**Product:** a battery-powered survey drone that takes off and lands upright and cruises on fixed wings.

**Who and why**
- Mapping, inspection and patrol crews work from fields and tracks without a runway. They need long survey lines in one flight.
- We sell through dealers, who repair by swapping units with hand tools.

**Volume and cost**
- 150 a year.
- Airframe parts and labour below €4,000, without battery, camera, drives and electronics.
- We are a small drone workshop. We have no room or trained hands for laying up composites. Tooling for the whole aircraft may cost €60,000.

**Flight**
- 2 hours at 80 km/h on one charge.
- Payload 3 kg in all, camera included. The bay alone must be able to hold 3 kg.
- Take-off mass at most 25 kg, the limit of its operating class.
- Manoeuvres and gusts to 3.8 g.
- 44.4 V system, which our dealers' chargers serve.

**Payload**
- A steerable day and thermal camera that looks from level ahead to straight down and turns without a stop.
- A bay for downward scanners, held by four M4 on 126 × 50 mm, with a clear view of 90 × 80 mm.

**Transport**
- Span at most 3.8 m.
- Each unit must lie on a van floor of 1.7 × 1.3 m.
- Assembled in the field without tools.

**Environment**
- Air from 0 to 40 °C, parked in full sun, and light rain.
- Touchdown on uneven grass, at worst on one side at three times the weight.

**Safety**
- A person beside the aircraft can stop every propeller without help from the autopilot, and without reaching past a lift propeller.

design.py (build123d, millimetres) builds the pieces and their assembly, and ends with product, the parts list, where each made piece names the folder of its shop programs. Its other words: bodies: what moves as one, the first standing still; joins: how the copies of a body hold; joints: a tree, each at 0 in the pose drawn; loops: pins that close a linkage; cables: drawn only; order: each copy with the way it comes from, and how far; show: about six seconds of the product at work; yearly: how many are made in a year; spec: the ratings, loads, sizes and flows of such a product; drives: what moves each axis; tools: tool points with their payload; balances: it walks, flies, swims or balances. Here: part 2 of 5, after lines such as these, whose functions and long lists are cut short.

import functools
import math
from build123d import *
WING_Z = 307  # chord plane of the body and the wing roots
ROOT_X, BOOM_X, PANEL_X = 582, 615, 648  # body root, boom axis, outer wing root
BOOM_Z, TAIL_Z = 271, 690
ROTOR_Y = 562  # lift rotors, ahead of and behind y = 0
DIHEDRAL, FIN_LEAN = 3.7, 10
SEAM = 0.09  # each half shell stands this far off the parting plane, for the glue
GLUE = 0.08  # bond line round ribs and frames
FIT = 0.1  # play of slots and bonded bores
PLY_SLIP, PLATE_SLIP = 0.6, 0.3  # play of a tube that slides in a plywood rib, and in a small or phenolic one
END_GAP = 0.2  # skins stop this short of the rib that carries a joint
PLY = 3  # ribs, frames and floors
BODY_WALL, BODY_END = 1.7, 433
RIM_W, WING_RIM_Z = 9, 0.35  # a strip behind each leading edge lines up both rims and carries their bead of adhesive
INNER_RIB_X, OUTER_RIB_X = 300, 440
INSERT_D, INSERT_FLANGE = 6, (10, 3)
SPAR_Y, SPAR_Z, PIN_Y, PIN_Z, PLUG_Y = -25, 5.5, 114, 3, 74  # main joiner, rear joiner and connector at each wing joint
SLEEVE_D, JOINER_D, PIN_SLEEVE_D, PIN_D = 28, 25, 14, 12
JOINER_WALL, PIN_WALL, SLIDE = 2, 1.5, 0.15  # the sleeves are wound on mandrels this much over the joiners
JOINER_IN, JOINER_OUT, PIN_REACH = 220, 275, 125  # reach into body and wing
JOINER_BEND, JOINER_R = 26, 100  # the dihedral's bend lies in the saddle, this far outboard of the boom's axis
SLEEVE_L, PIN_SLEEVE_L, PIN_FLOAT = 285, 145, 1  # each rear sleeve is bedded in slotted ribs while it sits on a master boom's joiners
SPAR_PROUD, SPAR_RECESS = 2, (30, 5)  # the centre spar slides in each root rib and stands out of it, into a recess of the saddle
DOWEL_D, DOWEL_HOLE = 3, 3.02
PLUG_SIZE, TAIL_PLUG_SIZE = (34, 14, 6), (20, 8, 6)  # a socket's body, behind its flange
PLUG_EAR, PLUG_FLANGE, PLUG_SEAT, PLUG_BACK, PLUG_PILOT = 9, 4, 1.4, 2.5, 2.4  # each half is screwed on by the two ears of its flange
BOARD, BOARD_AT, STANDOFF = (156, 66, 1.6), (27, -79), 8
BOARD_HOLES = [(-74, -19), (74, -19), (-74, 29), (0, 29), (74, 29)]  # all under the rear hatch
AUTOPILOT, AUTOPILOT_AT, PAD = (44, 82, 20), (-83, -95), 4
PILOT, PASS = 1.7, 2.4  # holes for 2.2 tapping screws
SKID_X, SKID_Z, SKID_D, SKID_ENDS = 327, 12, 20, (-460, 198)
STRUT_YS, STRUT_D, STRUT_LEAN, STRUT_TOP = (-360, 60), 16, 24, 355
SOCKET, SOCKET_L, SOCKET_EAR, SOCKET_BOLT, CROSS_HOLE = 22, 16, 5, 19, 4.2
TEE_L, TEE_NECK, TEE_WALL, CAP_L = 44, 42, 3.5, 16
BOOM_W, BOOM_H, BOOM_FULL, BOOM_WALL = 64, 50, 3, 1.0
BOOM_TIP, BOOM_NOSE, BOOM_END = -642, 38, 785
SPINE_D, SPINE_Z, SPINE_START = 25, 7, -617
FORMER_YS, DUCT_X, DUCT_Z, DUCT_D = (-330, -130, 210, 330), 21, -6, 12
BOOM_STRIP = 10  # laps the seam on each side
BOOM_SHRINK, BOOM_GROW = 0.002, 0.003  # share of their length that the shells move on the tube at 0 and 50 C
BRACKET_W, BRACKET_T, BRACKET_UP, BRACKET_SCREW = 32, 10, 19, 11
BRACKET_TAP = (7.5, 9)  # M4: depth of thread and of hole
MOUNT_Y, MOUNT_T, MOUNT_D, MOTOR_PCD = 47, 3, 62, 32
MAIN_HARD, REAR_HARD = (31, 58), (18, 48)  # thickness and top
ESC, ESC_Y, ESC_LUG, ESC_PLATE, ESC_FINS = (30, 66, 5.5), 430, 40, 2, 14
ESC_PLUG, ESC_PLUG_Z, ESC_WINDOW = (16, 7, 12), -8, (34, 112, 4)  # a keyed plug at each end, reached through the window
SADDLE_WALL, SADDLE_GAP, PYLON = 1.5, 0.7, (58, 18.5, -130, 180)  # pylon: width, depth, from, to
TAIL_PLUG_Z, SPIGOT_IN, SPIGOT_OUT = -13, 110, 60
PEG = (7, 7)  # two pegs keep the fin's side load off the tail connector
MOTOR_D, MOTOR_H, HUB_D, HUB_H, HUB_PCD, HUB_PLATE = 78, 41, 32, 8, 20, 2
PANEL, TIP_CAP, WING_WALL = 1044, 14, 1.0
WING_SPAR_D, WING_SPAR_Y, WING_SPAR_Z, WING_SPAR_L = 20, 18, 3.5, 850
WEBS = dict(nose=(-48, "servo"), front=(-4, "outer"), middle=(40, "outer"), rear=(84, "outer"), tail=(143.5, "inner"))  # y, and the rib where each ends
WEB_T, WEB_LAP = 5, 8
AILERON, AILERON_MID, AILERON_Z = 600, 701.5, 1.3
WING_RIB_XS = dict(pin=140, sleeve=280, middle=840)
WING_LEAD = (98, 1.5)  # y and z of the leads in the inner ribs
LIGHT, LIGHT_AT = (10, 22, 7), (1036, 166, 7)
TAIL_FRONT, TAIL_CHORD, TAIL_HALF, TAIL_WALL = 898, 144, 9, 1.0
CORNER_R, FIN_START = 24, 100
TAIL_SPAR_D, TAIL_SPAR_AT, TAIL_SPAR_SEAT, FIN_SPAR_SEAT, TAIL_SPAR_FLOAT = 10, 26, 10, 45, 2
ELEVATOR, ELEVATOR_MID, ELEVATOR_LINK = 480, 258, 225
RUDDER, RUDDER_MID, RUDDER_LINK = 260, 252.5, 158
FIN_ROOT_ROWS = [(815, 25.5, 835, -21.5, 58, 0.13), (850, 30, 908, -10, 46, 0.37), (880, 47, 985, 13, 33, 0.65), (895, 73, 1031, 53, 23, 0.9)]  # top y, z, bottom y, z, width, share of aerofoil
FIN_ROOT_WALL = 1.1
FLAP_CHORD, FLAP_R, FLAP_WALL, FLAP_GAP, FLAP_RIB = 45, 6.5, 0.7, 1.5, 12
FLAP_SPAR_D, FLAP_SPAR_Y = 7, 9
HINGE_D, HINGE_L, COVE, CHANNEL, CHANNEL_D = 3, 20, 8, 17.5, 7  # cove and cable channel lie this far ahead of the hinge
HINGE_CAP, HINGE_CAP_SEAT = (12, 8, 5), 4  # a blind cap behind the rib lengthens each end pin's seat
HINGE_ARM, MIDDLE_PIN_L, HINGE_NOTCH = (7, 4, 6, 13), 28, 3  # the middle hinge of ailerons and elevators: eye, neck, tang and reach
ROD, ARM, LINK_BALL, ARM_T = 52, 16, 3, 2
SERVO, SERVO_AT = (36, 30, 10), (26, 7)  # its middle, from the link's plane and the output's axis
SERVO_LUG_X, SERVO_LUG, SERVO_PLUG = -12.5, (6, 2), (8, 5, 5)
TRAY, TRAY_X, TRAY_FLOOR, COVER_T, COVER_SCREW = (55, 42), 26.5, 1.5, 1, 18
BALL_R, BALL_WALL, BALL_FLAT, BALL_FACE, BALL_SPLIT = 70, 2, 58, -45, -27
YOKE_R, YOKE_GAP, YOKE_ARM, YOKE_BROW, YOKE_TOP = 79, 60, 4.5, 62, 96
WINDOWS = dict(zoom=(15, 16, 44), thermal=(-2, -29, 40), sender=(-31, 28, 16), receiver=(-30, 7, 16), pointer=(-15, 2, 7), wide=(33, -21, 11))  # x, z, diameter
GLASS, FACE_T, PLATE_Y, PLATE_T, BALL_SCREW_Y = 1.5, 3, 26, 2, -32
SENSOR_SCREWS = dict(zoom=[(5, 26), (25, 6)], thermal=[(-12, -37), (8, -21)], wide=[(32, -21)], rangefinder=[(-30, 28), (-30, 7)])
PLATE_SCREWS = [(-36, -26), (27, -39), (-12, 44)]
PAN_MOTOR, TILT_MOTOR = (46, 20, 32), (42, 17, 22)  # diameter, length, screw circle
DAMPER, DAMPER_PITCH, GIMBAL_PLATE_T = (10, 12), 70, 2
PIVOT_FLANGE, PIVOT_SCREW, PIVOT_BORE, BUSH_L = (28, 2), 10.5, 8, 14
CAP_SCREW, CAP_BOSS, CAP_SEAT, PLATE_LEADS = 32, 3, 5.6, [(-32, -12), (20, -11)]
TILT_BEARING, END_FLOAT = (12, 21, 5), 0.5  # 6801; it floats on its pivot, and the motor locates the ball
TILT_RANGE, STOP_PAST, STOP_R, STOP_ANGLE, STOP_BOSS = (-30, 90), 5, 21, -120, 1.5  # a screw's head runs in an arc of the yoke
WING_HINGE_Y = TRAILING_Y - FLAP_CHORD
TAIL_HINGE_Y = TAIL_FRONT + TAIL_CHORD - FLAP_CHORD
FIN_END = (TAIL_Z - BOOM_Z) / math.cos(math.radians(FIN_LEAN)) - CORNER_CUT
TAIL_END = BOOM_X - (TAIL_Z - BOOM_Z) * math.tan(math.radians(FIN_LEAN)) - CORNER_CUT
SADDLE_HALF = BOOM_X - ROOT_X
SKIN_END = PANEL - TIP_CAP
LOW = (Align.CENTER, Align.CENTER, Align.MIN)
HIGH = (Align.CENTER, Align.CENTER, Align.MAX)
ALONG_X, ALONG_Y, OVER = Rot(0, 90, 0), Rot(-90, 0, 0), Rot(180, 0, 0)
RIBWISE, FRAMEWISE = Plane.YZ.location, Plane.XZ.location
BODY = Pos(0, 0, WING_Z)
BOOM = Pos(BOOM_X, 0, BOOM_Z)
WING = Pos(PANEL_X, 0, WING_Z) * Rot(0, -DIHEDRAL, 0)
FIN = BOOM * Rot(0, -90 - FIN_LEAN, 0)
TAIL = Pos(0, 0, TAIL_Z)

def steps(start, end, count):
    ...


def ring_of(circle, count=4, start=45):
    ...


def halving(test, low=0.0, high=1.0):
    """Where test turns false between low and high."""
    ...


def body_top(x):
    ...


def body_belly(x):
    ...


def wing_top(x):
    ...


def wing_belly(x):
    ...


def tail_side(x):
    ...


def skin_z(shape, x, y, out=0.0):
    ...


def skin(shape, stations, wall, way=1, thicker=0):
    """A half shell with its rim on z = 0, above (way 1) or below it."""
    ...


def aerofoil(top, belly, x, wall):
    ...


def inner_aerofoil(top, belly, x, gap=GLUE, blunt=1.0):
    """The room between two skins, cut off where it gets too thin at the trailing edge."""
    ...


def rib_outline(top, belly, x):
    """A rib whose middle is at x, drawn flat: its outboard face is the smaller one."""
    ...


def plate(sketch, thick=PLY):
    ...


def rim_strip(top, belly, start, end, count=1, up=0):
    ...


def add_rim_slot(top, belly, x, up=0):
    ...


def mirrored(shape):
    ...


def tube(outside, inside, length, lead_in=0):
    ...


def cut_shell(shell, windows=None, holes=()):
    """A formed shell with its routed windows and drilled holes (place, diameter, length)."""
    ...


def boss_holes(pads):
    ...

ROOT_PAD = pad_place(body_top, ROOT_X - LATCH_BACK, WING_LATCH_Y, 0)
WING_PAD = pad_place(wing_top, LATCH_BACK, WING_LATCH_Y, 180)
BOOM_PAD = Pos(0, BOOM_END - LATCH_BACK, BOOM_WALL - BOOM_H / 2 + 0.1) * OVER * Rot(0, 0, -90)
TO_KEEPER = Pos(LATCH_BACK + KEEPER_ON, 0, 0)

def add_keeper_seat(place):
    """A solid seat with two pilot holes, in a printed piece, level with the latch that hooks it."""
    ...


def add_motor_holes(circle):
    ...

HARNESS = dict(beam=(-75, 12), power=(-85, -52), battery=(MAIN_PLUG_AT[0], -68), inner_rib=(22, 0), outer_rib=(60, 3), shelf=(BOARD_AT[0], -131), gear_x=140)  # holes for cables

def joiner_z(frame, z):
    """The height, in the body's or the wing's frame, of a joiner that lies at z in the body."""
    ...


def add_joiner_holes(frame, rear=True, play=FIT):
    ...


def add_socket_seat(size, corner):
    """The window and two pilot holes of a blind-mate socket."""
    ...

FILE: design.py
def make_inner_rib():
    outline = rib_outline(body_top, body_belly, INNER_RIB_X)
    with BuildSketch() as rib:
        add(outline)
        add_joiner_holes(BODY, False)
        add_rim_slot(body_top, body_belly, INNER_RIB_X)
        with Locations((-260, 3), (-205, 4), (-100, 5), HARNESS["inner_rib"]):
            Circle(16, mode=Mode.SUBTRACT)
    return plate(rib.sketch)


def make_outer_rib():
    outline = rib_outline(body_top, body_belly, OUTER_RIB_X)
    with BuildSketch() as rib:
        add(outline)
        add_joiner_holes(BODY, play=PLY_SLIP)
        add_rim_slot(body_top, body_belly, OUTER_RIB_X)
        with Locations((-100, 5), HARNESS["outer_rib"]):
            SlotOverall(60, 20, mode=Mode.SUBTRACT)
    return plate(rib.sketch)


def make_body_root_rib():
    """It takes the boom's pitching moment from the two joiners, past the socket's window. The weave runs along the chord."""
    outline = rib_outline(body_top, body_belly, ROOT_X - PLY / 2)
    with BuildSketch() as rib:
        add(outline)
        add_joiner_holes(BODY, play=PLATE_SLIP)
        with Locations((PLUG_Y, PIN_Z)):
            add_socket_seat(PLUG_SIZE, 4)
    return plate(rib.sketch)


# Landing gear
def socket_outline():
    with BuildSketch() as outline:
        Rectangle(SOCKET, SOCKET)
        with Locations((0, (SOCKET - SOCKET_EAR) / 2)):
            Rectangle(2 * SOCKET_BOLT + 12, SOCKET_EAR)
        fillet([v for v in outline.vertices() if abs(v.X) < SOCKET and v.Y > 0], 4.2)
        fillet([v for v in outline.vertices() if v.Y < 0], 8)
    return outline.sketch


def make_gear_socket():
    outline = socket_outline()
    with BuildPart() as socket:
        extrude(outline, amount=SOCKET_L)
        Cylinder((STRUT_D + FIT) / 2, SOCKET_L, align=LOW, mode=Mode.SUBTRACT)
        chamfer(socket.edges().filter_by(GeomType.CIRCLE).filter_by(lambda e: e.is_closed), 0.5)
        with Locations(*(Pos(s * SOCKET_BOLT, SOCKET / 2, SOCKET_L / 2) * ALONG_Y for s in (-1, 1))):
            Cylinder(2.25, SOCKET_EAR + 1, align=HIGH, mode=Mode.SUBTRACT)
        with Locations(Pos(0, 0, SOCKET_L / 2) * ALONG_Y):
            Cylinder(CROSS_HOLE / 2, SOCKET, mode=Mode.SUBTRACT)
    return socket.part


def make_skid_tee():
    with BuildPart() as tee:
        Cylinder(SKID_Z, TEE_L, rotation=(90, 0, 0))
        chamfer(tee.edges().filter_by(GeomType.CIRCLE), 1)
        Cylinder(STRUT_D / 2 + TEE_WALL, TEE_NECK, align=LOW)
        Cylinder(SKID_D / 2 + FIT, TEE_L, rotation=(90, 0, 0), mode=Mode.SUBTRACT)
        with Locations((0, 0, SKID_Z)):
            Cylinder(STRUT_D / 2 + FIT, TEE_NECK, align=LOW, mode=Mode.SUBTRACT)
    return tee.part


# Booms
def boom_curve(y, inset, size=1.0):
    """The upper half of the boom's section, leaning in a little from the seam for draft."""
    half, high = (BOOM_W / 2 - inset) * size, (BOOM_H / 2 - inset) * size
    points = []
    for a in steps(0, math.pi, 12):
        reach = (abs(math.cos(a)) ** BOOM_FULL + abs(math.sin(a)) ** BOOM_FULL) ** (-1 / BOOM_FULL)
        points.append(Vector(half * reach * math.cos(a) * (1 - 0.035 * reach * math.sin(a)), y, high * reach * math.sin(a)))
    return Edge.make_spline(points, parameters=steps(0, 1, 12))


def boom_mound(inset, end=BOOM_END - END_GAP, skirt=0):
    def section(y, size):
        curve = boom_curve(y, inset, size)
        a, b = curve @ 0, curve @ 1
        foot = [b, *([b + Vector(-0.1 * skirt, 0, -skirt), a + Vector(0.1 * skirt, 0, -skirt)] if skirt else []), a]
        return Wire([curve, *(Edge.make_line(p, q) for p, q in zip(foot, foot[1:]))])

    shoulder = BOOM_TIP + BOOM_NOSE
    nose = Solid.make_loft([section(shoulder - (BOOM_NOSE - inset) * math.sin(a), math.cos(a)) for a in steps(0, math.radians(84), 10)])
    return nose.fuse(Solid.extrude(Face(section(shoulder, 1)), (0, end - shoulder, 0)))


BRACKET_YS = [s * ROTOR_Y + k * MOUNT_Y for s in (-1, 1) for k in (-1, 1)]
ESC_BRACKET_YS = [s * ESC_Y + k * ESC_LUG for s in (-1, 1) for k in (-1, 1)]
COLLAR_YS = [*BRACKET_YS, *ESC_BRACKET_YS, SPAR_Y, PIN_Y]  # the tube is cross-drilled in one jig, and a dowel spaces and clocks each collar
STRIP_ENDS = (BOOM_TIP + BOOM_NOSE, BOOM_END - PLY - FIT)


def boom_upper_cuts():
    """The shells grow forward from the end former, so each collar's window is longer the further ahead it lies."""
    with BuildSketch() as windows:
        for y, thick in (*((y, BRACKET_T) for y in BRACKET_YS), (SPAR_Y, MAIN_HARD[0]), (PIN_Y, REAR_HARD[0])):
            ahead, behind = (round(share * (BOOM_END - y), 1) for share in (BOOM_SHRINK, BOOM_GROW))
            with Locations((0, y + (behind - ahead) / 2)):
                RectangleRounded(BRACKET_W + 2, thick + 2 + ahead + behind, 2)
        with Locations((0, -ROTOR_Y), (0, ROTOR_Y)):
            Circle(24)
        with Locations((0, PLUG_Y)):
            RectangleRounded(BRACKET_W + 20, 44, 4)
    return windows.sketch, []


def boom_lower_cuts():
    with BuildSketch() as windows:
        with Locations((0, -ESC_Y), (0, ESC_Y)):  # each speed controller is cooled, and changed, through its window
            RectangleRounded(*ESC_WINDOW)
    return windows.sketch, boss_holes([BOOM_LOWER.inverse() * BOOM_PAD])


BOOM_LOWER = Pos(0, 0, -SEAM) * Rot(0, 180, 0)


def boom_shell(cuts):
    outside, inside = boom_mound(0), boom_mound(BOOM_WALL, BOOM_END + 5, 4)
    with BuildPart() as shell:
        add(outside)
        add(inside, mode=Mode.SUBTRACT)
    return cut_shell(shell.part, *cuts)


def make_boom_upper_shell():
    return boom_shell(boom_upper_cuts())


def make_boom_lower_shell():
    return boom_shell(boom_lower_cuts())


def boom_outline(y, inset):
    upper = boom_curve(y, inset)
    return Wire([upper, upper.rotate(Axis.Y, 180)])


@functools.cache
def strip_x():
    """The outer face of a seam strip, whose edges touch both shells."""
    curve = boom_curve(0, BOOM_WALL + GLUE / 2)
    return (curve @ halving(lambda u: (curve @ u).Z < BOOM_STRIP / 2 - SEAM, 0, 0.3)).X


def make_boom_seam_strip():
    with BuildSketch() as strip:
        Rectangle(STRIP_ENDS[1] - STRIP_ENDS[0], BOOM_STRIP)
    return plate(strip.sketch, BOOM_WALL)


def former_outline(play):
    outline = Face(Plane.XZ.to_local_coords(boom_outline(0, BOOM_WALL + GLUE - SEAM / 2)))
    with BuildSketch() as former:
        add(outline)
        with Locations((0, SPINE_Z)):
            Circle((SPINE_D + play) / 2, mode=Mode.SUBTRACT)
    return former.sketch


def make_boom_former():
    outline = former_outline(PLY_SLIP)
    with BuildSketch() as former:
        add(outline)
        with Locations((-DUCT_X, DUCT_Z), (DUCT_X, DUCT_Z)):
            Circle(DUCT_D / 2, mode=Mode.SUBTRACT)
        with GridLocations(2 * (strip_x() - BOOM_WALL - FIT / 2) + 4, 0, 2, 1):
            Rectangle(4, BOOM_STRIP + FIT, mode=Mode.SUBTRACT)
    return plate(former.sketch)


def make_boom_end_former():
    outline = former_outline(FIT)
    with BuildSketch() as former:
        add(outline)
        with Locations((0, TAIL_PLUG_Z)):
            add_socket_seat(TAIL_PLUG_SIZE, 2)
        with Locations((-DUCT_X, DUCT_Z), (DUCT_X, DUCT_Z)):
            Circle(PEG[0] / 2 + 2 * FIT, mode=Mode.SUBTRACT)
    return plate(former.sketch)


def collar_outline(top):
    """A collar round the boom's tube, drawn about that tube."""
    with BuildSketch() as outline:
        Circle(BRACKET_W / 2)
        Rectangle(BRACKET_W, top, align=(Align.CENTER, Align.MIN))
    return outline.sketch


def collar(top, thick):
    outline = collar_outline(top)
    with BuildPart() as part:
        extrude(outline, amount=thick / 2, both=True)
        Cylinder((SPINE_D + FIT) / 2, thick, mode=Mode.SUBTRACT)
        chamfer(part.edges().filter_by(GeomType.CIRCLE).filter_by(lambda e: e.is_closed), 0.5)
        Cylinder(DOWEL_HOLE / 2, 2 * BRACKET_W, rotation=(0, 90, 0), mode=Mode.SUBTRACT)
    return part.part


def make_boom_bracket():
    blank = collar(BRACKET_UP, BRACKET_T)
    with BuildPart() as bracket:
        add(blank)
        with Locations(*(Pos(s * BRACKET_SCREW, BRACKET_UP, 0) * ALONG_Y for s in (-1, 1))):
            Cylinder(2, BRACKET_TAP[0], align=HIGH, mode=Mode.SUBTRACT)
            Cylinder(1.65, BRACKET_TAP[1], align=HIGH, mode=Mode.SUBTRACT)
    return bracket.part


def hard_place(y):
    return BOOM * Pos(0, y, SPINE_Z) * FRAMEWISE


def joiner_height(z):
    """Over the boom's tube."""
    return WING_Z + z - BOOM_Z - SPINE_Z


def hard_point(z, joiner, thick, top):
    """A tall collar that a joiner passes right through; a dowel keeps the joiner's bend upright"""
    blank = collar(top - SPINE_Z, thick)
    with BuildPart() as point:
        add(blank)
        with Locations((0, joiner_height(z), 0)):
            Cylinder((joiner + FIT / 2) / 2, BRACKET_W, rotation=(0, 90, 0), mode=Mode.SUBTRACT)
            chamfer(point.edges(Select.LAST).filter_by(GeomType.CIRCLE).sort_by(Axis.X)[-1], 0.5)
            Cylinder(DOWEL_HOLE / 2, thick, mode=Mode.SUBTRACT)
    return point.part


def make_main_hard_point():
    return hard_point(SPAR_Z, JOINER_D, *MAIN_HARD)


def make_rear_hard_point():
    return hard_point(PIN_Z, PIN_D, *REAR_HARD)


def joiner_legs(inboard, outboard):
    """The lengths on either side of the bend."""
    return JOINER_BEND + SADDLE_HALF + inboard, SADDLE_HALF - JOINER_BEND + outboard


def joiner(d, wall, inboard, outboard):
    """One tube from the body through the hard point into the outer wing, drawn about the boom's middle"""
    (inner, outer), rise = joiner_legs(inboard, outboard), math.radians(DIHEDRAL)
    with BuildPart() as part:
        with BuildLine(Plane.XZ):
            FilletPolyline((JOINER_BEND - inner, 0), (JOINER_BEND, 0), (JOINER_BEND + outer * math.cos(rise), outer * math.sin(rise)), radius=JOINER_R)
        with BuildSketch(Plane.YZ.offset(JOINER_BEND - inner)):
            Circle(d / 2)
            Circle(d / 2 - wall, mode=Mode.SUBTRACT)
        sweep()
        chamfer([edge for end in part.faces().filter_by(GeomType.PLANE) for edge in end.outer_wire().edges()], wall / 2)
        Cylinder(DOWEL_HOLE / 2, 2 * d, rotation=(90, 0, 0), mode=Mode.SUBTRACT)
    return part.part


def make_main_joiner():
    return joiner(JOINER_D, JOINER_WALL, JOINER_IN, JOINER_OUT)


def make_rear_joiner():
    return joiner(PIN_D, PIN_WALL, PIN_REACH, PIN_REACH)


def make_motor_plate():
    with BuildSketch() as mount:
        Circle(MOUNT_D / 2)
        RectangleRounded(BRACKET_W + 4, 2 * MOUNT_Y + 14, 6)
        fillet([v for v in mount.vertices() if abs(v.Y) < MOUNT_D / 2], 12)
        add_motor_holes(MOTOR_PCD)
        with GridLocations(2 * BRACKET_SCREW, 2 * MOUNT_Y, 2, 2):
            Circle(2.25, mode=Mode.SUBTRACT)
    return plate(mount.sketch, MOUNT_T)


def make_propeller_plate():
    with BuildSketch() as disc:
        Circle(HUB_D / 2 - 1)
        Circle(3, mode=Mode.SUBTRACT)
        with Locations(*ring_of(HUB_PCD)):
            Circle(1.7, mode=Mode.SUBTRACT)
    return plate(disc.sketch, HUB_PLATE)


SADDLE_KEEPERS = [BODY * ROOT_PAD * TO_KEEPER, WING * WING_PAD * TO_KEEPER]
PLUG_FACES = [BODY * Pos(ROOT_X, PLUG_Y, PIN_Z) * RIBWISE, WING * Pos(0, PLUG_Y, PIN_Z) * Rot(0, 0, 180) * RIBWISE]  # each looks into the saddle


def plug_block(size):
    """What a printed piece holds a blind-mate plug by, from the joint's face."""
    with BuildPart() as block:
        with Locations((0, 0, 1)):
            Box(size[0] + 2 * PLUG_EAR + 4, size[1] + 4, 2 * PLUG_FLANGE + 1, align=LOW)
            with GridLocations(size[0] + PLUG_EAR, 0, 2, 1):
                Box(PLUG_EAR - 1, PLUG_EAR - 1, 2 * PLUG_FLANGE + 9, align=LOW)
    return block.part


def plug_recess(size, corner):
    """Room for both flanges, the plug's back and its two screws."""
    with BuildPart() as recess:
        with BuildSketch(Plane.XY.offset(2 * PLUG_FLANGE + FIT / 2)):
            RectangleRounded(size[0] + 2 * PLUG_EAR + 1, size[1] + 1, corner)
        extrude(amount=-2 * PLUG_FLANGE - 1)
        with BuildSketch():
            RectangleRounded(size[0] + 2 * FIT, size[1] + 2 * FIT, corner)
            with GridLocations(size[0] + PLUG_EAR, 0, 2, 1):
                Circle(PLUG_PILOT / 2 - FIT)
        extrude(amount=2 * PLUG_FLANGE + 10)
    return recess.part


def saddle_section(share, inset=0, inside=False):
    """A section from the body's root (share 0) to the outer wing's (share 1), in the boom's frame."""
    mix = lambda a, b: a + (b - a) * share
    top, belly = ([mix(a, b) for a, b in zip(body(ROOT_X), wing(0))] for body, wing in ((body_top, wing_top), (body_belly, wing_belly)))
    place, wall = Pos(mix(-SADDLE_HALF, SADDLE_HALF), 0, WING_Z - BOOM_Z) * Rot(0, mix(0, -DIHEDRAL), 0), mix(BODY_WALL, WING_WALL)
    shapes = (lambda x: top, lambda x: belly, mix(inset, -inset))
    return place * (inner_aerofoil(*shapes, SADDLE_WALL - wall) if inside else aerofoil(*shapes, wall))


@functools.cache
def make_port_saddle():
    """The slice of wing on the boom, between the body's root and the outer wing's."""
    own = BOOM.inverse()
    outside = Solid.make_loft([saddle_section(share, FIT) for share in steps(0, 1, 6)])
    inside = Solid.make_loft([saddle_section(share, 2, inside=True) for share in steps(0, 1, 6)])
    boom = Solid.extrude(Face(boom_outline(-200, -SADDLE_GAP)), (0, 450, 0))
    width, depth, start, end = PYLON
    block, recess = plug_block(PLUG_SIZE), plug_recess(PLUG_SIZE, 4)
    with BuildPart() as room:
        add(inside)
        for y, (thick, top) in ((SPAR_Y, MAIN_HARD), (PIN_Y, REAR_HARD)):
            with Locations((0, y, top - 8)):  # a cap that seats on the hard point
                Box(BRACKET_W + 2 * SADDLE_WALL, thick + 2 * SADDLE_WALL, BOOM_H, align=LOW, mode=Mode.SUBTRACT)
    with BuildPart() as saddle:
        add(outside)
        with BuildSketch(Plane.XY.offset(WING_Z - BOOM_Z)):
            with Locations((0, (start + end) / 2)):
                RectangleRounded(width, end - start, 12)
        extrude(amount=-depth)
        add(room.part, mode=Mode.SUBTRACT)
        with BuildSketch(Plane.XY.offset(WING_Z - BOOM_Z - 2)):
            with Locations((0, start + 4)):
                RectangleRounded(width - 2 * SADDLE_WALL, end - start - 24, 8, align=(Align.CENTER, Align.MIN))
        extrude(amount=-30, mode=Mode.SUBTRACT)
        with Locations(*(own * face for face in PLUG_FACES)):
            add(block)
        for y, z, d, (thick, top) in ((SPAR_Y, SPAR_Z, JOINER_D, MAIN_HARD), (PIN_Y, PIN_Z, PIN_D, REAR_HARD)):
            with Locations((0, y, top + FIT / 2)):
                Box(BRACKET_W + 2 * FIT, thick + 2 * FIT, top, align=HIGH, mode=Mode.SUBTRACT)
            with BuildSketch(Plane.YZ):
                with Locations((y, joiner_z(BOOM, z) + 0.5 - depth)):
                    SlotCenterToCenter(2 * depth, d + 0.6, rotation=90)
            extrude(amount=BOOM_W, both=True, mode=Mode.SUBTRACT)
        with Locations(own * BODY * Pos(ROOT_X, SPAR_Y, SPAR_Z) * ALONG_X):
            Cylinder(SPAR_RECESS[0] / 2, SPAR_RECESS[1], align=LOW, mode=Mode.SUBTRACT)
        add(boom, mode=Mode.SUBTRACT)
        with Locations(*(own * face for face in PLUG_FACES)):
            add(recess, mode=Mode.SUBTRACT)
        for keeper in SADDLE_KEEPERS:
            add_keeper_seat(own * keeper)
    return saddle.part


def make_starboard_saddle():
    return mirrored(make_port_saddle())


# Control surfaces. Each has its origin on the hinge line, with x along it, y aft and z toward the linkage.
MIDDLE_RIB_X = PLY / 2 + FLAP_GAP + FLAP_RIB / 2  # a rib on each side of the middle hinge
SURFACES = [  # middle, length, the link's place along it, and how far the servo is lifted and leans to lie flush
    (WING * Pos(AILERON_MID, WING_HINGE_Y, AILERON_Z) * Rot(0, 180, 0), AILERON, MIDDLE_RIB_X - LINK_BALL - ARM_T / 2, 5.1, -3.8),
    (TAIL * Pos(ELEVATOR_MID, TAIL_HINGE_Y, 0), ELEVATOR, ELEVATOR_LINK - ELEVATOR_MID, 3, -0.7),
    (FIN * Pos(RUDDER_MID, TAIL_HINGE_Y, 0), RUDDER, RUDDER_LINK - RUDDER_MID, 3, -0.7),
]
FLAP_TAPER = math.degrees(math.asin((FLAP_R - FLAP_WALL) / (FLAP_CHORD - FLAP_WALL)))


def flap_outline(inset):
    """The section of a control surface, in y and z."""
    nose, sin, cos = FLAP_R - inset, math.sin(math.radians(FLAP_TAPER)), math.cos(math.radians(FLAP_TAPER))
    with BuildSketch() as section:
        with BuildLine():
            arc = ThreePointArc((nose * sin, nose * cos), (-nose, 0), (nose * sin, -nose * cos))
            Polyline(arc @ 0, (nose / sin, 0), arc @ 1)
        make_face()
        split(bisect_by=Plane.YZ.offset(FLAP_CHORD), keep=Keep.BOTTOM)
    return Plane.YZ * section.sketch


def hinge_notch():
    with BuildSketch() as notch:
        with Locations((0, -HINGE_NOTCH)):
            RectangleRounded(PLY + 3, 2 * FLAP_R, 1.6, align=(Align.CENTER, Align.MAX))
    return notch.sketch


def flap_skin(length):
    outside, inside = flap_outline(0), flap_outline(FLAP_WALL)
    with BuildPart() as half:
        extrude(outside, amount=length / 2 - END_GAP, both=True)
        extrude(inside, amount=length, both=True, mode=Mode.SUBTRACT)
        split(bisect_by=Plane.XY)
    return half.part


def make_aileron_skin():
    return cut_shell(flap_skin(AILERON), hinge_notch())


def make_elevator_skin():
    return cut_shell(flap_skin(ELEVATOR), hinge_notch())


def make_rudder_skin():
    return flap_skin(RUDDER)


def make_surface_rib():
    outline = flap_outline(FLAP_WALL + 0.05)
    with BuildPart() as rib:
        extrude(outline, amount=FLAP_RIB / 2, both=True)
        split(bisect_by=Plane.XZ.offset(-36))
        Cylinder(HINGE_D, FLAP_RIB + 2 * (FLAP_GAP - 0.2), rotation=(0, 90, 0))  # bosses take the end thrust
        Cylinder(HINGE_D / 2 + FIT, 2 * FLAP_RIB, rotation=(0, 90, 0), mode=Mode.SUBTRACT)
        with Locations((0, FLAP_SPAR_Y, 0)):
            Cylinder(FLAP_SPAR_D / 2 + FIT, FLAP_RIB, rotation=(0, 90, 0), mode=Mode.SUBTRACT)
    return rib.part


def make_hinge_arm():
    """Bonded into the cove once the end pins have lined it up. It takes the pushrod's force."""
    eye, neck, tang, reach = HINGE_ARM
    side = [(0, neck / 2), (1 - FLAP_R, neck / 2), (0.5 - COVE, tang / 2), (-reach, tang / 2)]
    with BuildSketch() as arm:
        Circle(eye / 2)
        Polygon(*side, *((x, -y) for x, y in reversed(side)), align=None)
        Circle(HINGE_D / 2 + FIT, mode=Mode.SUBTRACT)
    return plate(arm.sketch)


def make_hinge_cap():
    with BuildPart() as cap:
        Box(*HINGE_CAP, align=LOW)
        Cylinder((HINGE_D + FIT) / 2, HINGE_CAP_SEAT, align=LOW, mode=Mode.SUBTRACT)
    return cap.part


def make_horn():
    foot = Plane(Rot(-FLAP_TAPER, 0, 0) * Pos(0, 12, FLAP_R + SEAM + 0.15))
    with BuildPart() as horn:
        with BuildSketch(foot):
            RectangleRounded(12, 20, 3)
        extrude(amount=1.2)
        with BuildSketch(Plane.YZ):
            with BuildLine():
                ThreePointArc((-2.3, ARM - 1.9), (-1.5, ARM + 2.6), (1.9, ARM + 2.3))
                Polyline((1.9, ARM + 2.3), (19, 5), (4, 7), (-2.3, ARM - 1.9))
            make_face()
            with Locations((0, ARM)):
                Circle(1.1, mode=Mode.SUBTRACT)
        extrude(amount=ARM_T / 2, both=True)
    return horn.part


def link_place(index):
    place, _, link, _, _ = SURFACES[index]
    return place * Pos(link, 0, 0)


def servo_axis(index):
    lift = SURFACES[index][3]
    return link_place(index) * Pos(0, -math.sqrt(ROD**2 - lift**2), lift)


def tray_place(index):
    return servo_axis(index) * Rot(SURFACES[index][4], 0, 0) * Pos(TRAY_X, SERVO_AT[1], 0)


def make_servo_tray():
    with BuildPart() as tray:
        with Locations((0, 0, SERVO[2] / 2)):
            Box(*TRAY, SERVO[2] + TRAY_FLOOR, align=HIGH)
            with Locations((SERVO_AT[0] - TRAY_X, 0)):
                Box(SERVO[0] + 0.6, SERVO[1] + 0.6, SERVO[2] + 0.25, align=HIGH, mode=Mode.SUBTRACT)
                with Locations((SERVO_LUG_X, 0)):
                    Box(SERVO_LUG[0] + 0.6, TRAY[1], (SERVO[2] + SERVO_LUG[1]) / 2, align=HIGH, mode=Mode.SUBTRACT)
                    with GridLocations(0, 2 * COVER_SCREW, 1, 2):
                        Cylinder(PILOT / 2, 20, align=HIGH, mode=Mode.SUBTRACT)
            with Locations((5 - TRAY_X, 0)):
                Box(8, SERVO[1] - 4, SERVO[2], align=HIGH, mode=Mode.SUBTRACT)
            with Locations((TRAY[0] / 2, 0, 0)):
                Box(TRAY[0], SERVO_PLUG[0] + 4, SERVO[2] - 2, align=HIGH, mode=Mode.SUBTRACT)
            with GridLocations(0, 2 * COVER_SCREW, 1, 2):
                Cylinder(PILOT / 2, 20, align=HIGH, mode=Mode.SUBTRACT)
    return tray.part


def make_servo_cover():
    with BuildSketch() as cover:
        RectangleRounded(*TRAY, 2)
        with Locations((LINK_BALL + 2 - TRAY_X, -SERVO_AT[1])):
            RectangleRounded(6, 17, 1, mode=Mode.SUBTRACT)
        with GridLocations(0, 2 * COVER_SCREW, 1, 2):
            Circle(PASS / 2, mode=Mode.SUBTRACT)
    return plate(cover.sketch, COVER_T)


def surface_cuts(frame, indices, servo, span=False):
    """The notches for control surfaces in a skin drawn in this frame, and the servo windows on the linkage's side."""
    with BuildSketch() as windows:
        for index in indices:
            place, length = SURFACES[index][:2]
            hinge, tray = (frame.inverse() * place).position, (frame.inverse() * tray_place(index) * Pos(0, 0, SERVO[2] / 2)).position
            for s in (1, -1) if span else (1,):
                with Locations((s * hinge.X, hinge.Y - COVE)):
                    RectangleRounded(length + 2 * FLAP_GAP, 70, 1.6, align=(Align.CENTER, Align.MIN))
                if servo:
                    with Locations((s * tray.X, tray.Y)):
                        RectangleRounded(TRAY[0] + 1.6, TRAY[1] + 2, 2)
    return windows.sketch


def hinge_rib_xs(middle, length):
    return [middle + s * (length / 2 + FLAP_GAP + PLY / 2) for s in (-1, 1)]


def servo_rib_x(frame, index):
    return (frame.inverse() * tray_place(index) * Pos(TRAY[0] / 2 + FIT + PLY / 2, 0, 0)).position.X


def add_rib_details(hinge_y, hinge_z, kind):
    """The cable hole of a rib, and its hinge hole or its cut end at the cove."""
    with Locations((hinge_y - CHANNEL, hinge_z)):
        Circle(CHANNEL_D / 2, mode=Mode.SUBTRACT)
    if kind == "hinge":
        with Locations((hinge_y, hinge_z)):
            Circle((HINGE_D + FIT / 2) / 2, mode=Mode.SUBTRACT)
    if kind == "short":
        with Locations((hinge_y - COVE - PLY - FIT, 0)):
            Rectangle(100, 100, align=(Align.MIN, Align.CENTER), mode=Mode.SUBTRACT)


def cove_strip(top, belly, middle, length, y, arm_z=None):
    """The strip that closes a skin's notch ahead of its control surface, with the slot for a middle hinge."""
    ends = [middle + s * (length / 2 + FLAP_GAP - FIT) for s in (-1, 1)]
    upper, lower = ([(x - middle, way * (skin_z(shape, x, y - COVE, -GLUE) + SEAM)) for x in ends] for shape, way in ((top, 1), (belly, -1)))
    with BuildSketch() as strip:
        Polygon(*lower, *reversed(upper), align=None)
        if arm_z is not None:
            with Locations((0, arm_z)):
                Rectangle(PLY + FIT, HINGE_ARM[2] + FIT, mode=Mode.SUBTRACT)
    return plate(strip.sketch)


# Outer wings
WING_STATIONS = steps(END_GAP, SKIN_END - END_GAP, 8)
AILERON_RIB_XS = hinge_rib_xs(AILERON_MID, AILERON)
RIB_XS = dict(WING_RIB_XS, inner=AILERON_RIB_XS[0], servo=servo_rib_x(WING, 0), outer=AILERON_RIB_XS[1])
TIP_PLUG = 8


def wing_upper_cuts():
    return surface_cuts(WING, [0], False), boss_holes([Pos(0, 0, -SEAM) * WING_PAD])


def wing_lower_cuts():
    return surface_cuts(WING, [0], True), []


@functools.cache
def make_port_wing_upper_skin():
    return cut_shell(skin(wing_top, WING_STATIONS, WING_WALL), *wing_upper_cuts())


@functools.cache
def make_port_wing_lower_skin():
    return cut_shell(skin(wing_belly, WING_STATIONS, WING_WALL, -1), *wing_lower_cuts())


def make_starboard_wing_upper_skin():
    return mirrored(make_port_wing_upper_skin())


def make_starboard_wing_lower_skin():
    return mirrored(make_port_wing_lower_skin())


def add_spar_hole(play):
    with Locations((WING_SPAR_Y, WING_SPAR_Z)):
        Circle((WING_SPAR_D + play) / 2, mode=Mode.SUBTRACT)


def make_wing_root_rib():
    outline = rib_outline(wing_top, wing_belly, PLY / 2)
    with BuildSketch() as rib:
        add(outline)
        add_joiner_holes(WING)
        add_spar_hole(PLATE_SLIP)
        with Locations((PLUG_Y, PIN_Z)):
            add_socket_seat(PLUG_SIZE, 4)
    return plate(rib.sketch)


def web_crossings(name):
    """Each rib that a web passes, and the height at which their slots meet."""
    y, last = WEBS[name]
    return {rib: skin_z(wing_top, x, y) - WEB_LAP for rib, x in RIB_XS.items() if RIB_XS["pin"] < x < RIB_XS[last]}


def wing_web(name):
    y, last = WEBS[name]
    xs = steps(RIB_XS["pin"] + PLY / 2 + FIT, RIB_XS[last] - PLY / 2 - FIT, 6)
    upper, lower = (Edge.make_spline([Vector(x, way * min(skin_z(shape, x, y + d, SEAM - GLUE) for d in steps(-WEB_T / 2, WEB_T / 2, 2))) for x in xs])
                    for shape, way in ((wing_top, 1), (wing_belly, -1)))
    with BuildSketch() as web:
        add(Face(Wire([lower, Edge.make_line(lower @ 1, upper @ 1), upper, Edge.make_line(upper @ 0, lower @ 0)])))
        with Locations(*((RIB_XS[rib], z) for rib, z in web_crossings(name).items())):
            Rectangle(PLY + FIT, 100, align=(Align.CENTER, Align.MAX), mode=Mode.SUBTRACT)
    return plate(web.sketch, WEB_T)


def make_nose_web():
    return wing_web("nose")


def make_front_web():
    return wing_web("front")


def make_middle_web():
    return wing_web("middle")

def make_rear_web():
    return wing_web("rear")


def make_tail_web():
    return wing_web("tail")


def make_wing_edge_strip():
    return rim_strip(wing_top, wing_belly, PLY, SKIN_END - TIP_PLUG, up=WING_RIM_Z)


def wing_rib(name, kind="plain"):
    x = RIB_XS[name]
    outline = rib_outline(wing_top, wing_belly, x)
    with BuildSketch() as rib:
        add(outline)
        add_rim_slot(wing_top, wing_belly, x, WING_RIM_Z)
        add_rib_details(WING_HINGE_Y, AILERON_Z, kind)
        if x < WING_SPAR_L:
            add_spar_hole(FIT if name == "sleeve" else PLY_SLIP)
        if x < SLEEVE_L:
            add_joiner_holes(WING, x < PIN_SLEEVE_L, PLATE_SLIP if name == "sleeve" else PLY_SLIP)
        if x <= RIB_XS["servo"]:
            with Locations(WING_LEAD if x < RIB_XS["servo"] else ((WING.inverse() * tray_place(0)).position.Y, 0)):
                SlotOverall(11, 9, mode=Mode.SUBTRACT)
        for web, (y, _) in WEBS.items():
            if name in web_crossings(web):
                with Locations((y, web_crossings(web)[name] - FIT / 2)):
                    Rectangle(WEB_T + FIT, 100, align=(Align.CENTER, Align.MIN), mode=Mode.SUBTRACT)
    return plate(rib.sketch)


def make_pin_rib():
    return wing_rib("pin")


def make_sleeve_rib():
    """It hands the spar's load over to the joiner's sleeve."""
    return wing_rib("sleeve")


def make_inner_aileron_rib():
    return wing_rib("inner", "hinge")


def make_servo_rib():
    return wing_rib("servo", "short")


def make_middle_rib():
    return wing_rib("middle", "short")


def make_outer_aileron_rib():
    return wing_rib("outer", "hinge")


def make_aileron_cove():
    return cove_strip(wing_top, wing_belly, AILERON_MID, AILERON, WING_HINGE_Y, AILERON_Z)


@functools.cache
def make_port_wing_tip():
    def shrunk(shape, size):
        front, back, high, crest = shape(SKIN_END)
        return lambda x: (front + 6 * (1 - size), back - 2 * (1 - size), high * size, crest)

    turns = steps(0, math.radians(75), 4)
    reach = TIP_CAP / math.sin(turns[-1])
    cap = Solid.make_loft([aerofoil(shrunk(wing_top, math.cos(a)), shrunk(wing_belly, math.cos(a)), SKIN_END + reach * math.sin(a), WING_WALL) for a in turns])
    plug = Solid.extrude(Face(inner_aerofoil(wing_top, wing_belly, SKIN_END, GLUE - SEAM / 2)), (-TIP_PLUG, 0, 0))
    room = [(y, way * skin_z(shape, SKIN_END, y, -1.6)) for shape, way, ys in ((wing_top, 1, steps(-26, 168, 8)), (wing_belly, -1, steps(168, -26, 8))) for y in ys]
    with BuildPart() as tip:
        add([cap, plug])
        with Locations(LIGHT_AT):
            Box(LIGHT[0], LIGHT[1], LIGHT_AT[2], align=HIGH)
        with BuildSketch(Plane.YZ.offset(SKIN_END + 6)):
            Polygon(*reversed(room), align=None)
        extrude(amount=-16, mode=Mode.SUBTRACT)
        with Locations(Pos(*LIGHT_AT) * Pos(-2, -7, 0)):
            Cylinder(2, LIGHT_AT[2], align=HIGH, mode=Mode.SUBTRACT)
    with BuildPart() as centred:
        with Locations((-SKIN_END, 0, 0)):
            add(tip.part)
    return centred.part


def make_starboard_wing_tip():
    return mirrored(make_port_wing_tip())


# Tail
FIN_STATIONS = steps(FIN_START + END_GAP, FIN_END - END_GAP, 1)
TAIL_STATIONS = steps(END_GAP - TAIL_END, TAIL_END - END_GAP, 1)
TAIL_SPAR_Y, TAIL_SPAR_END = TAIL_FRONT + TAIL_SPAR_AT, TAIL_END + TAIL_SPAR_SEAT - TAIL_SPAR_FLOAT
DUCT_Y = TAIL_HINGE_Y - CHANNEL


@functools.cache
def make_port_fin_inner_skin():
    return cut_shell(skin(tail_side, FIN_STATIONS, TAIL_WALL), surface_cuts(FIN, [2], True))


@functools.cache
def make_port_fin_outer_skin():
    return cut_shell(skin(tail_side, FIN_STATIONS, TAIL_WALL, -1), surface_cuts(FIN, [2], False))


def make_starboard_fin_inner_skin():
    return mirrored(make_port_fin_inner_skin())


def make_starboard_fin_outer_skin():
    return mirrored(make_port_fin_outer_skin())


def make_tailplane_upper_skin():
    return cut_shell(skin(tail_side, TAIL_STATIONS, TAIL_WALL), surface_cuts(TAIL, [1], True, True))


def make_tailplane_lower_skin():
    return cut_shell(skin(tail_side, TAIL_STATIONS, TAIL_WALL, -1), surface_cuts(TAIL, [1], False, True))


def tail_rib(kind):
    outline = rib_outline(tail_side, tail_side, 0)
    with BuildSketch() as rib:
        add(outline)
        with Locations((TAIL_SPAR_Y, 0)):
            Circle((TAIL_SPAR_D + PLATE_SLIP) / 2, mode=Mode.SUBTRACT)
        with Locations((TAIL_SPAR_Y + 28, 0)):
            SlotOverall(30, 8, mode=Mode.SUBTRACT)
        add_rib_details(TAIL_HINGE_Y, 0, kind)
        add_rim_slot(tail_side, tail_side, 0)
    return plate(rib.sketch)


def make_tail_rib():
    return tail_rib("hinge")


def make_tail_servo_rib():
    return tail_rib("short")


def make_elevator_cove():
    return cove_strip(tail_side, tail_side, ELEVATOR_MID, ELEVATOR, TAIL_HINGE_Y, 0)


def make_rudder_cove():
    return cove_strip(tail_side, tail_side, RUDDER_MID, RUDDER, TAIL_HINGE_Y)


def make_tailplane_edge_strip():
    return rim_strip(tail_side, tail_side, -TAIL_END, TAIL_END)


def make_fin_edge_strip():
    return rim_strip(tail_side, tail_side, FIN_START, FIN_END)


def make_tail_corner():
    """The bend from tailplane to fin, about its own centre of curvature and symmetric about x = 0."""
    bend = 90 - FIN_LEAN
    start, end = (Rot(0, s * bend / 2, 0) * Pos(0, 0, CORNER_R) for s in (-1, 1))
    with BuildSketch(Plane(start * RIBWISE)) as duct:
        with Locations((DUCT_Y - 18, 0)):
            SlotOverall(46, 10)
    section = start * Face(aerofoil(tail_side, tail_side, 0, TAIL_WALL))
    with BuildPart() as corner:
        revolve(section, Axis.Y, bend)
        revolve(duct.sketch, Axis.Y, bend, mode=Mode.SUBTRACT)
        with Locations(start * Pos(0, TAIL_SPAR_Y, 0) * ALONG_X, end * Pos(0, TAIL_SPAR_Y, 0) * ALONG_X):
            Cylinder(TAIL_SPAR_D / 2 + FIT, 2 * TAIL_SPAR_SEAT, mode=Mode.SUBTRACT)
    return corner.part


def fin_root_section(top, bottom, width, share, inset):
    """A section between two points, part boom and part aerofoil."""
    chord = (bottom - top).normalized()
    across = Vector(1, 0, 0) - chord * chord.X if share < 1 else -Plane(FIN).z_dir
    top, bottom = top + chord * inset * (1.5 + 1.5 * share), bottom - chord * inset * (1 + 12 * share * share)
    sides = []
    for s in (-1, 1):
        points = []
        for a in steps(0, math.pi, 12):
            reach = (abs(math.cos(a)) ** BOOM_FULL + abs(math.sin(a)) ** BOOM_FULL) ** (-1 / BOOM_FULL)
            u = (1 - math.cos(a) * (reach + (1 - reach) * share)) / 2
            foil = 2.3 * math.sqrt(max(u, 0)) * (1 - u) + 0.13 * math.sin(a) ** 0.5 * (a < 3.14)
            points.append(top + (bottom - top) * u + across.normalized() * (s * (width / 2 - inset) * (reach * math.sin(a) * (1 - share) + foil * share)))
        sides.append(Edge.make_spline(points, parameters=steps(0, 1, 12)))
    return Wire(sides)


def fin_root_body(inset, end_wall=0):
    fin = BOOM.inverse() * FIN
    lean = lambda y, z, share: Vector(-z * share * math.tan(math.radians(FIN_LEAN)), y, z)
    rows = [(Vector(0, BOOM_END + end_wall, BOOM_H / 2), Vector(0, BOOM_END + end_wall, -BOOM_H / 2), BOOM_W, 0)]
    rows += [(lean(y0, z0, share), lean(y1, z1, share), width, share) for y0, z0, y1, z1, width, share in FIN_ROOT_ROWS]
    rows.append((*((fin * Pos(FIN_START - end_wall, y, 0)).position for y in (TAIL_FRONT, TAIL_FRONT + TAIL_CHORD)), 2 * TAIL_HALF + 0.6, 1))
    return Solid.make_loft([fin_root_section(*row, inset) for row in rows])


@functools.cache
def make_port_fin_root():
    """The boom's tail, sweeping up into the fin."""
    fin = BOOM.inverse() * FIN
    outside, inside = fin_root_body(0), fin_root_body(FIN_ROOT_WALL, 3)
    spigot, spar = Pos(0, BOOM_END, SPINE_Z) * ALONG_Y, fin * Pos(FIN_START, TAIL_SPAR_Y, 0) * Rot(0, -90, 0)
    plug = Pos(0, BOOM_END, TAIL_PLUG_Z) * ALONG_Y
    block, recess = plug * plug_block(TAIL_PLUG_SIZE), plug * plug_recess(TAIL_PLUG_SIZE, 2)
    with BuildPart() as room:
        add(inside)
        add(block, mode=Mode.SUBTRACT)
        with Locations(spigot):
            Cylinder(SPINE_D / 2 + 1, SPIGOT_OUT + 2, align=LOW, mode=Mode.SUBTRACT)
            with Locations((0, -15, 0)):
                Box(3, 30, SPIGOT_OUT + 2, align=LOW, mode=Mode.SUBTRACT)
        with Locations(spar):
            Box(40, TAIL_SPAR_D + 4, FIN_SPAR_SEAT + 2, align=LOW, mode=Mode.SUBTRACT)
    with BuildPart() as root:
        add(outside)
        add(room.part, mode=Mode.SUBTRACT)
        with Locations(spigot):
            Cylinder(SPINE_D / 2 - 1 + FIT / 2, SPIGOT_OUT, align=LOW, mode=Mode.SUBTRACT)
        with Locations(spar):
            Cylinder(TAIL_SPAR_D / 2 + FIT, FIN_SPAR_SEAT, align=LOW, mode=Mode.SUBTRACT)
        with Locations(fin * Pos(FIN_START, DUCT_Y, 0) * ALONG_X):
            Cylinder(CHANNEL_D / 2, 10, mode=Mode.SUBTRACT)
        add(recess, mode=Mode.SUBTRACT)
        add_keeper_seat(BOOM_PAD * TO_KEEPER)
        with Locations(*(Pos(s * DUCT_X, BOOM_END, DUCT_Z) * FRAMEWISE for s in (-1, 1))):
            Cylinder(PEG[0] / 2, PEG[1] - 2, align=LOW)
            with Locations((0, 0, PEG[1] - 2)):
                Cone(PEG[0] / 2, PEG[0] / 2 - 1, 2, align=LOW)
    return root.part


def make_starboard_fin_root():
    return mirrored(make_port_fin_root())


# Gimbal, drawn about the ball's centre
PAN_TOP = YOKE_TOP + PAN_MOTOR[1]
TILT_SEAT = YOKE_GAP - TILT_MOTOR[1]
YOKE_OUT = YOKE_GAP + YOKE_ARM


def turret(inset, top):
    """The yoke's outside: a drum over a half sphere."""
    with BuildPart() as body:
        with BuildSketch(Plane.XZ):
            with BuildLine():
                arc = CenterArc((0, 0), YOKE_R - inset, -90, 90)
                Polyline(arc @ 1, (YOKE_R - inset, top), (0, top), arc @ 0)
            make_face()
        revolve()
    return body.part


def turret_rim(x):
    """What blunts the knife edge where a flat at x runs out of the turret."""
    half = math.sqrt(YOKE_R**2 - (x + 0.9) ** 2)
    with BuildPart() as rim:
        with BuildSketch(Plane.YZ):
            with Locations((0, YOKE_BROW)):
                Rectangle(200, 200, align=(Align.CENTER, Align.MAX))
            SlotCenterPoint((0, 50), (0, 0), 2 * half, mode=Mode.SUBTRACT)
        extrude(amount=YOKE_R, both=True)
    return rim.part


def make_yoke():
    outside, rim = turret(0, YOKE_TOP), turret_rim(YOKE_GAP)
    with BuildPart() as room:
        with Locations((0, 0, YOKE_BROW + 2)):
            Cylinder(YOKE_R - 2, YOKE_TOP - YOKE_BROW - 5, align=LOW)
        with GridLocations(2 * YOKE_GAP + YOKE_ARM, 0, 2, 1):
            Box(YOKE_ARM, 200, 300, mode=Mode.SUBTRACT)
    with BuildPart() as yoke:
        add(outside)
        chamfer(yoke.edges().sort_by(Axis.Z)[-1], 1.5)
        with Locations((0, 0, YOKE_BROW)):
            Box(2 * YOKE_GAP, 200, 200, align=HIGH, mode=Mode.SUBTRACT)
            with GridLocations(2 * YOKE_OUT + 40, 0, 2, 1):
                Box(40, 200, 200, align=HIGH, mode=Mode.SUBTRACT)
        add([room.part, rim], mode=Mode.SUBTRACT)
        with BuildSketch(Plane.XY.offset(YOKE_BROW)):
            Circle(YOKE_R - 6)
            Rectangle(2 * YOKE_GAP, 200, mode=Mode.INTERSECT)
            with GridLocations(2 * YOKE_OUT + 11, 0, 2, 1):
                SlotOverall(30, 8, rotation=90)
        extrude(amount=3, mode=Mode.SUBTRACT)
        with Locations((0, 0, YOKE_TOP)):
            Cylinder(8, 10, mode=Mode.SUBTRACT)
            with Locations(*ring_of(PAN_MOTOR[2])):
                Cylinder(1.7, 10, mode=Mode.SUBTRACT)
        with Locations(*(Rot(0, s * 90, 0) * Pos(0, 0, YOKE_GAP) for s in (-1, 1))):
            Cylinder(7.1, YOKE_ARM, align=LOW, mode=Mode.SUBTRACT)
            with GridLocations(0, 2 * CAP_SCREW, 1, 2):
                Cylinder(3.2, YOKE_ARM + CAP_BOSS, align=LOW)
                Cylinder(PILOT / 2, YOKE_ARM + CAP_BOSS, align=LOW, mode=Mode.SUBTRACT)
        with Locations(*(Pos(s * (YOKE_GAP + YOKE_ARM / 2), 0, (YOKE_TOP + YOKE_BROW) / 2) * ALONG_X for s in (-1, 1))):
            Cylinder(10, YOKE_ARM, mode=Mode.SUBTRACT)
        with Locations(*(ALONG_X * Pos(0, 0, YOKE_GAP) * at for at in ring_of(TILT_MOTOR[2]))):
            Cylinder(1.7, YOKE_ARM, align=LOW, mode=Mode.SUBTRACT)
        with Locations(*(Pos(-YOKE_GAP, s * PIVOT_SCREW, 0) * ALONG_X for s in (-1, 1))):
            Cylinder(PILOT / 2, YOKE_ARM, align=HIGH, mode=Mode.SUBTRACT)
        with BuildSketch(Plane.YZ.offset(-YOKE_GAP)):
            SlotArc(Edge.make_circle(STOP_R, start_angle=STOP_ANGLE + TILT_RANGE[0] - STOP_PAST, end_angle=STOP_ANGLE + TILT_RANGE[1] + STOP_PAST), 6.4)
        extrude(amount=-YOKE_ARM, mode=Mode.SUBTRACT)
    return yoke.part


def make_yoke_cap():
    outside, inside, rim = turret(0, YOKE_BROW - 0.3), turret(1.8, YOKE_BROW), turret_rim(YOKE_OUT)
    with BuildPart() as cap:
        add(outside)
        add(inside, mode=Mode.SUBTRACT)
        screws = [Pos(YOKE_OUT, s * CAP_SCREW, 0) * ALONG_X for s in (-1, 1)]
        with Locations(*(at * Pos(0, 0, CAP_BOSS) for at in screws)):
            Cylinder(3.8, 20, align=LOW)
        add(outside, mode=Mode.INTERSECT)
        split(bisect_by=Plane.YZ.offset(YOKE_OUT))
        add(rim, mode=Mode.SUBTRACT)
        with Locations(*screws):
            Cylinder(PASS / 2, 20, mode=Mode.SUBTRACT)
            with Locations((0, 0, CAP_SEAT)):
                Cylinder(2.5, 20, align=LOW, mode=Mode.SUBTRACT)
    return cap.part


def ball(inset, face):
    with BuildPart() as body:
        Sphere(BALL_R - inset, rotation=(0, 90, 0))
        with Locations((0, face + 100, 0)):
            Box(2 * (BALL_FLAT - inset), 200, 200, mode=Mode.INTERSECT)
    return body.part


BALL_SCREWS = [Pos(0, BALL_SCREW_Y, 0) * Rot(0, s * 90, 0) * Pos(0, 0, BALL_FLAT - 0.8) for s in (1, -1)]
STOP_SCREW = Rot(STOP_ANGLE, 0, 0) * Pos(-BALL_FLAT - STOP_BOSS, STOP_R, 0) * Rot(0, -90, 0)
BEARING_SEAT = TILT_BEARING[1] + 0.02  # bored after printing


def make_ball_back():
    outside, inside = ball(0, BALL_SPLIT), ball(BALL_WALL, -BALL_R)
    with BuildPart() as room:
        add(inside)
        with Locations((TILT_SEAT - 3, 0, 0)):
            Cylinder(TILT_MOTOR[0] / 2 + 3, 30, rotation=(0, 90, 0), align=LOW, mode=Mode.SUBTRACT)
        with Locations((TILT_BEARING[2] + 2 - BALL_FLAT, 0, 0)):
            Cylinder(TILT_BEARING[1] / 2 + 3, 30, rotation=(0, 90, 0), align=HIGH, mode=Mode.SUBTRACT)
        with Locations(*(Pos(x, PLATE_Y + PLATE_T, z) * ALONG_Y for x, z in PLATE_SCREWS)):
            Cylinder(3.5, 50, align=LOW, mode=Mode.SUBTRACT)
    with BuildPart() as back:
        add(outside)
        add(room.part, mode=Mode.SUBTRACT)
        with Locations(*((s * (BALL_FLAT - BALL_WALL - 2.5), BALL_SPLIT + 2, 0) for s in (-1, 1))):
            Box(5.4, 3, 9, align=(Align.CENTER, Align.MIN, Align.CENTER))
        with Locations(*((s * (BALL_FLAT - BALL_WALL - 2.75), BALL_SCREW_Y + 2, 0) for s in (-1, 1))):
            Box(5.3, 12, 9)
        with Locations(*BALL_SCREWS):
            Cylinder(PILOT / 2, 7, align=HIGH, mode=Mode.SUBTRACT)
        with Locations(Pos(TILT_SEAT, 0, 0) * ALONG_X):
            Cylinder(TILT_MOTOR[0] / 2 + 1, 30, align=LOW, mode=Mode.SUBTRACT)
            with Locations(*ring_of(TILT_MOTOR[2])):
                Cylinder(1.7, 8, mode=Mode.SUBTRACT)
        with Locations(Pos(TILT_BEARING[2] - BALL_FLAT, 0, 0) * ALONG_X):
            Cylinder(BEARING_SEAT / 2, 10, align=HIGH, mode=Mode.SUBTRACT)
            Cylinder(TILT_BEARING[1] / 2 - 1.2, 6, mode=Mode.SUBTRACT)
        with Locations(*(Pos(x, PLATE_Y + PLATE_T, z) * ALONG_Y for x, z in PLATE_SCREWS)):
            Cylinder(PILOT / 2, 9, align=LOW, mode=Mode.SUBTRACT)
        with Locations(STOP_SCREW):
            Cylinder(3.6, 11, align=HIGH)
            Cylinder(1.15, 11, align=HIGH, mode=Mode.SUBTRACT)
    return back.part


def make_ball_front():
    outside, inside = ball(0, BALL_FACE), ball(BALL_WALL, BALL_FACE + FACE_T)
    with BuildPart() as front:
        add(outside)
        fillet(front.faces().sort_by(Axis.Y)[0].edges(), 4)
        add(inside, mode=Mode.SUBTRACT)
        split(bisect_by=Plane.XZ.offset(-BALL_SPLIT))
        for x, z, d in WINDOWS.values():
            with Locations(Pos(x, BALL_FACE, z) * ALONG_Y):
                Cylinder(d / 2 + FIT, GLASS, align=LOW, mode=Mode.SUBTRACT)
                Cylinder(d / 2 - 1.2, FACE_T, align=LOW, mode=Mode.SUBTRACT)
        with Locations(*BALL_SCREWS):
            Cylinder(PASS / 2, 4, mode=Mode.SUBTRACT)
            Cylinder(2.4, 2, align=LOW, mode=Mode.SUBTRACT)
    return front.part


def make_camera_plate():
    with BuildSketch() as deck:
        Circle(55)
        with Locations((-4, 0)):
            Rectangle(84, 120, mode=Mode.INTERSECT)
        fillet(deck.vertices(), 4)
        with Locations(*PLATE_SCREWS):
            Circle(PASS / 2, mode=Mode.SUBTRACT)
        with Locations(*(at for screws in SENSOR_SCREWS.values() for at in screws)):
            Circle(1.7, mode=Mode.SUBTRACT)
        with Locations(*PLATE_LEADS):
            Circle(PIVOT_BORE / 2, mode=Mode.SUBTRACT)
    return plate(deck.sketch, PLATE_T)


def pivot_profile():
    """Radius and height of the tilt pivot's outside, from the flange to the journal's end."""
    flange, shoulder = PIVOT_FLANGE[1], PIVOT_FLANGE[1] + YOKE_OUT - BALL_FLAT - END_FLOAT
    end, journal = shoulder + TILT_BEARING[2] + 2 * END_FLOAT, (TILT_BEARING[0] - 0.02) / 2
    return [(PIVOT_FLANGE[0] / 2, 0), (PIVOT_FLANGE[0] / 2, flange), (7, flange), (7, shoulder), (journal, shoulder), (journal, end - 0.5), (journal - 0.5, end)]


def make_tilt_pivot():
    profile = pivot_profile()
    with BuildPart() as pivot:
        with BuildSketch(Plane.XZ):
            Polygon((PIVOT_BORE / 2, 0), *profile, (PIVOT_BORE / 2, profile[-1][1]), align=None)
        revolve()
        with GridLocations(0, 2 * PIVOT_SCREW, 1, 2):
            Cylinder(PASS / 2, PIVOT_FLANGE[1], align=LOW, mode=Mode.SUBTRACT)
    return pivot.part


def make_gimbal_plate():
    with BuildSketch() as cross:
        Circle(PAN_MOTOR[0] / 2 + 3)
        for angle in (-45, 45):
            SlotCenterToCenter(DAMPER_PITCH * math.sqrt(2), 16, rotation=angle)
        Circle(6.5, mode=Mode.SUBTRACT)
        with Locations(*ring_of(PAN_MOTOR[2])):
            Circle(1.7, mode=Mode.SUBTRACT)
        with GridLocations(DAMPER_PITCH, DAMPER_PITCH, 2, 2):
            Circle(1.7, mode=Mode.SUBTRACT)
    return plate(cross.sketch, GIMBAL_PLATE_T)


def make_autopilot_pad():
    with BuildSketch() as pad:
        RectangleRounded(*AUTOPILOT[:2], 4)
    return plate(pad.sketch, PAD)


def make_power_board():
    with BuildPart() as board:
        with BuildSketch():
            RectangleRounded(*BOARD[:2], 3)
            with Locations(*BOARD_HOLES):
                Circle(1.6, mode=Mode.SUBTRACT)
        extrude(amount=BOARD[2])
    return board.part


# Standard parts
def screw(d, length, head, tip=None, drive=None):
    """head: diameter, height, diameter on top. A machine screw has a hexagon socket, a tapping screw a cross."""
    point, taper = tip or (0.38 * d, 0.12 * d)
    with BuildPart() as part:
        with BuildSketch(Plane.XZ):
            Polygon((0, -length), (point, -length), (d / 2, taper - length), (d / 2, 0), (head[0] / 2, 0), (head[0] / 2, head[1] * (head[2] / head[0]) ** 2), (head[2] / 2, head[1]), (0, head[1]), align=None)
        revolve()
        with BuildSketch(Plane.XY.offset(head[1])):
            if drive:
                RegularPolygon(drive / 2, 6, major_radius=False)
            else:
                Rectangle(2.2, 0.5)
                Rectangle(0.5, 2.2)
        extrude(amount=-0.6 * head[1], mode=Mode.SUBTRACT)
    return part.part


def button_screw(d, length):  # ISO 7380
    return screw(d, length, (1.9 * d, 0.55 * d, d), drive=d / 2 + 0.5)


def cap_screw(d, length):  # ISO 4762
    return screw(d, length, {2: (3.8, 2, 3.5), 3: (5.5, 3, 5), 4: (7, 4, 6.4)}[d], drive=0.75 * d)


def tapping_screw(length, d=2.2):
    return screw(d, length, {2.2: (4.2, 1.83, 3), 2.9: (5.5, 2.41, 3.9)}[d], tip=(d / 11, 0.8 * d))


LOCKNUTS = {2: (4, 1.6, 2.2), 3: (5.5, 2.4, 4), 4: (7, 3.2, 5), 8: (13, 6.8, 9.2)}  # ISO 10511: across flats, hexagon, height
WASHERS = {3: (3.2, 7, 0.5), 4: (4.3, 9, 0.8), 8: (8.4, 16, 1.6)}  # ISO 7089


def locknut(d):
    flats, hexagon, height = LOCKNUTS[d]
    with BuildPart() as nut:
        with BuildSketch():
            RegularPolygon(flats / 2, 6, major_radius=False)
        extrude(amount=hexagon)
        Cylinder(0.45 * flats, height, align=LOW)
        Cylinder(d / 2, height, align=LOW, mode=Mode.SUBTRACT)
    return nut.part


def washer(d):
    return tube(WASHERS[d][1], WASHERS[d][0], WASHERS[d][2])


def dowel(d, length):  # ISO 2338
    with BuildPart() as pin:
        Cylinder(d / 2, length, align=LOW)
        chamfer(pin.edges().filter_by(GeomType.CIRCLE), 0.3)
    return pin.part


def flanged_insert():
    """Its barrel lies in the plywood under z = 0, and its flange on the far side."""
    with BuildPart() as insert:
        Cylinder(INSERT_D / 2, PLY, align=HIGH)
        with Locations((0, 0, -PLY)):
            Cylinder(INSERT_FLANGE[0] / 2, INSERT_FLANGE[1], align=HIGH)
        Cylinder(2, PLY + INSERT_FLANGE[1], align=HIGH, mode=Mode.SUBTRACT)
    return insert.part


def hex_spacer():
    with BuildPart() as spacer:
        with BuildSketch():
            RegularPolygon(2.75, 6, major_radius=False)
        extrude(amount=STANDOFF)
        Cylinder(1.5, 10, align=HIGH)
        with Locations((0, 0, STANDOFF)):
            Cylinder(1.5, 6, align=HIGH, mode=Mode.SUBTRACT)
    return spacer.part


# Bought units
def strut():
    length = STRUT_TOP - SKID_Z
    blank = tube(STRUT_D, STRUT_D - 3, length, 0.5)
    with BuildPart() as part:
        add(blank)
        with Locations(Pos(0, 0, length - SOCKET_L / 2) * ALONG_Y):
            Cylinder(CROSS_HOLE / 2, STRUT_D, mode=Mode.SUBTRACT)
    return part.part


def boom_tube():
    blank = tube(SPINE_D, SPINE_D - 2, BOOM_END - SPINE_START, 0.4)
    with BuildPart() as part:
        add(blank)
        with Locations(*(Pos(0, 0, y - SPINE_START) * ALONG_X for y in COLLAR_YS)):
            Cylinder(DOWEL_HOLE / 2, 2 * SPINE_D, mode=Mode.SUBTRACT)
    return part.part


def cased(size, corner=3, edge=0.8):
    """A module in its case, standing on z = 0."""
    with BuildPart() as case:
        with BuildSketch():
            RectangleRounded(*size[:2], corner)
        extrude(amount=size[2])
        chamfer(case.edges().group_by(Axis.Z)[-1], edge)
    return case.part
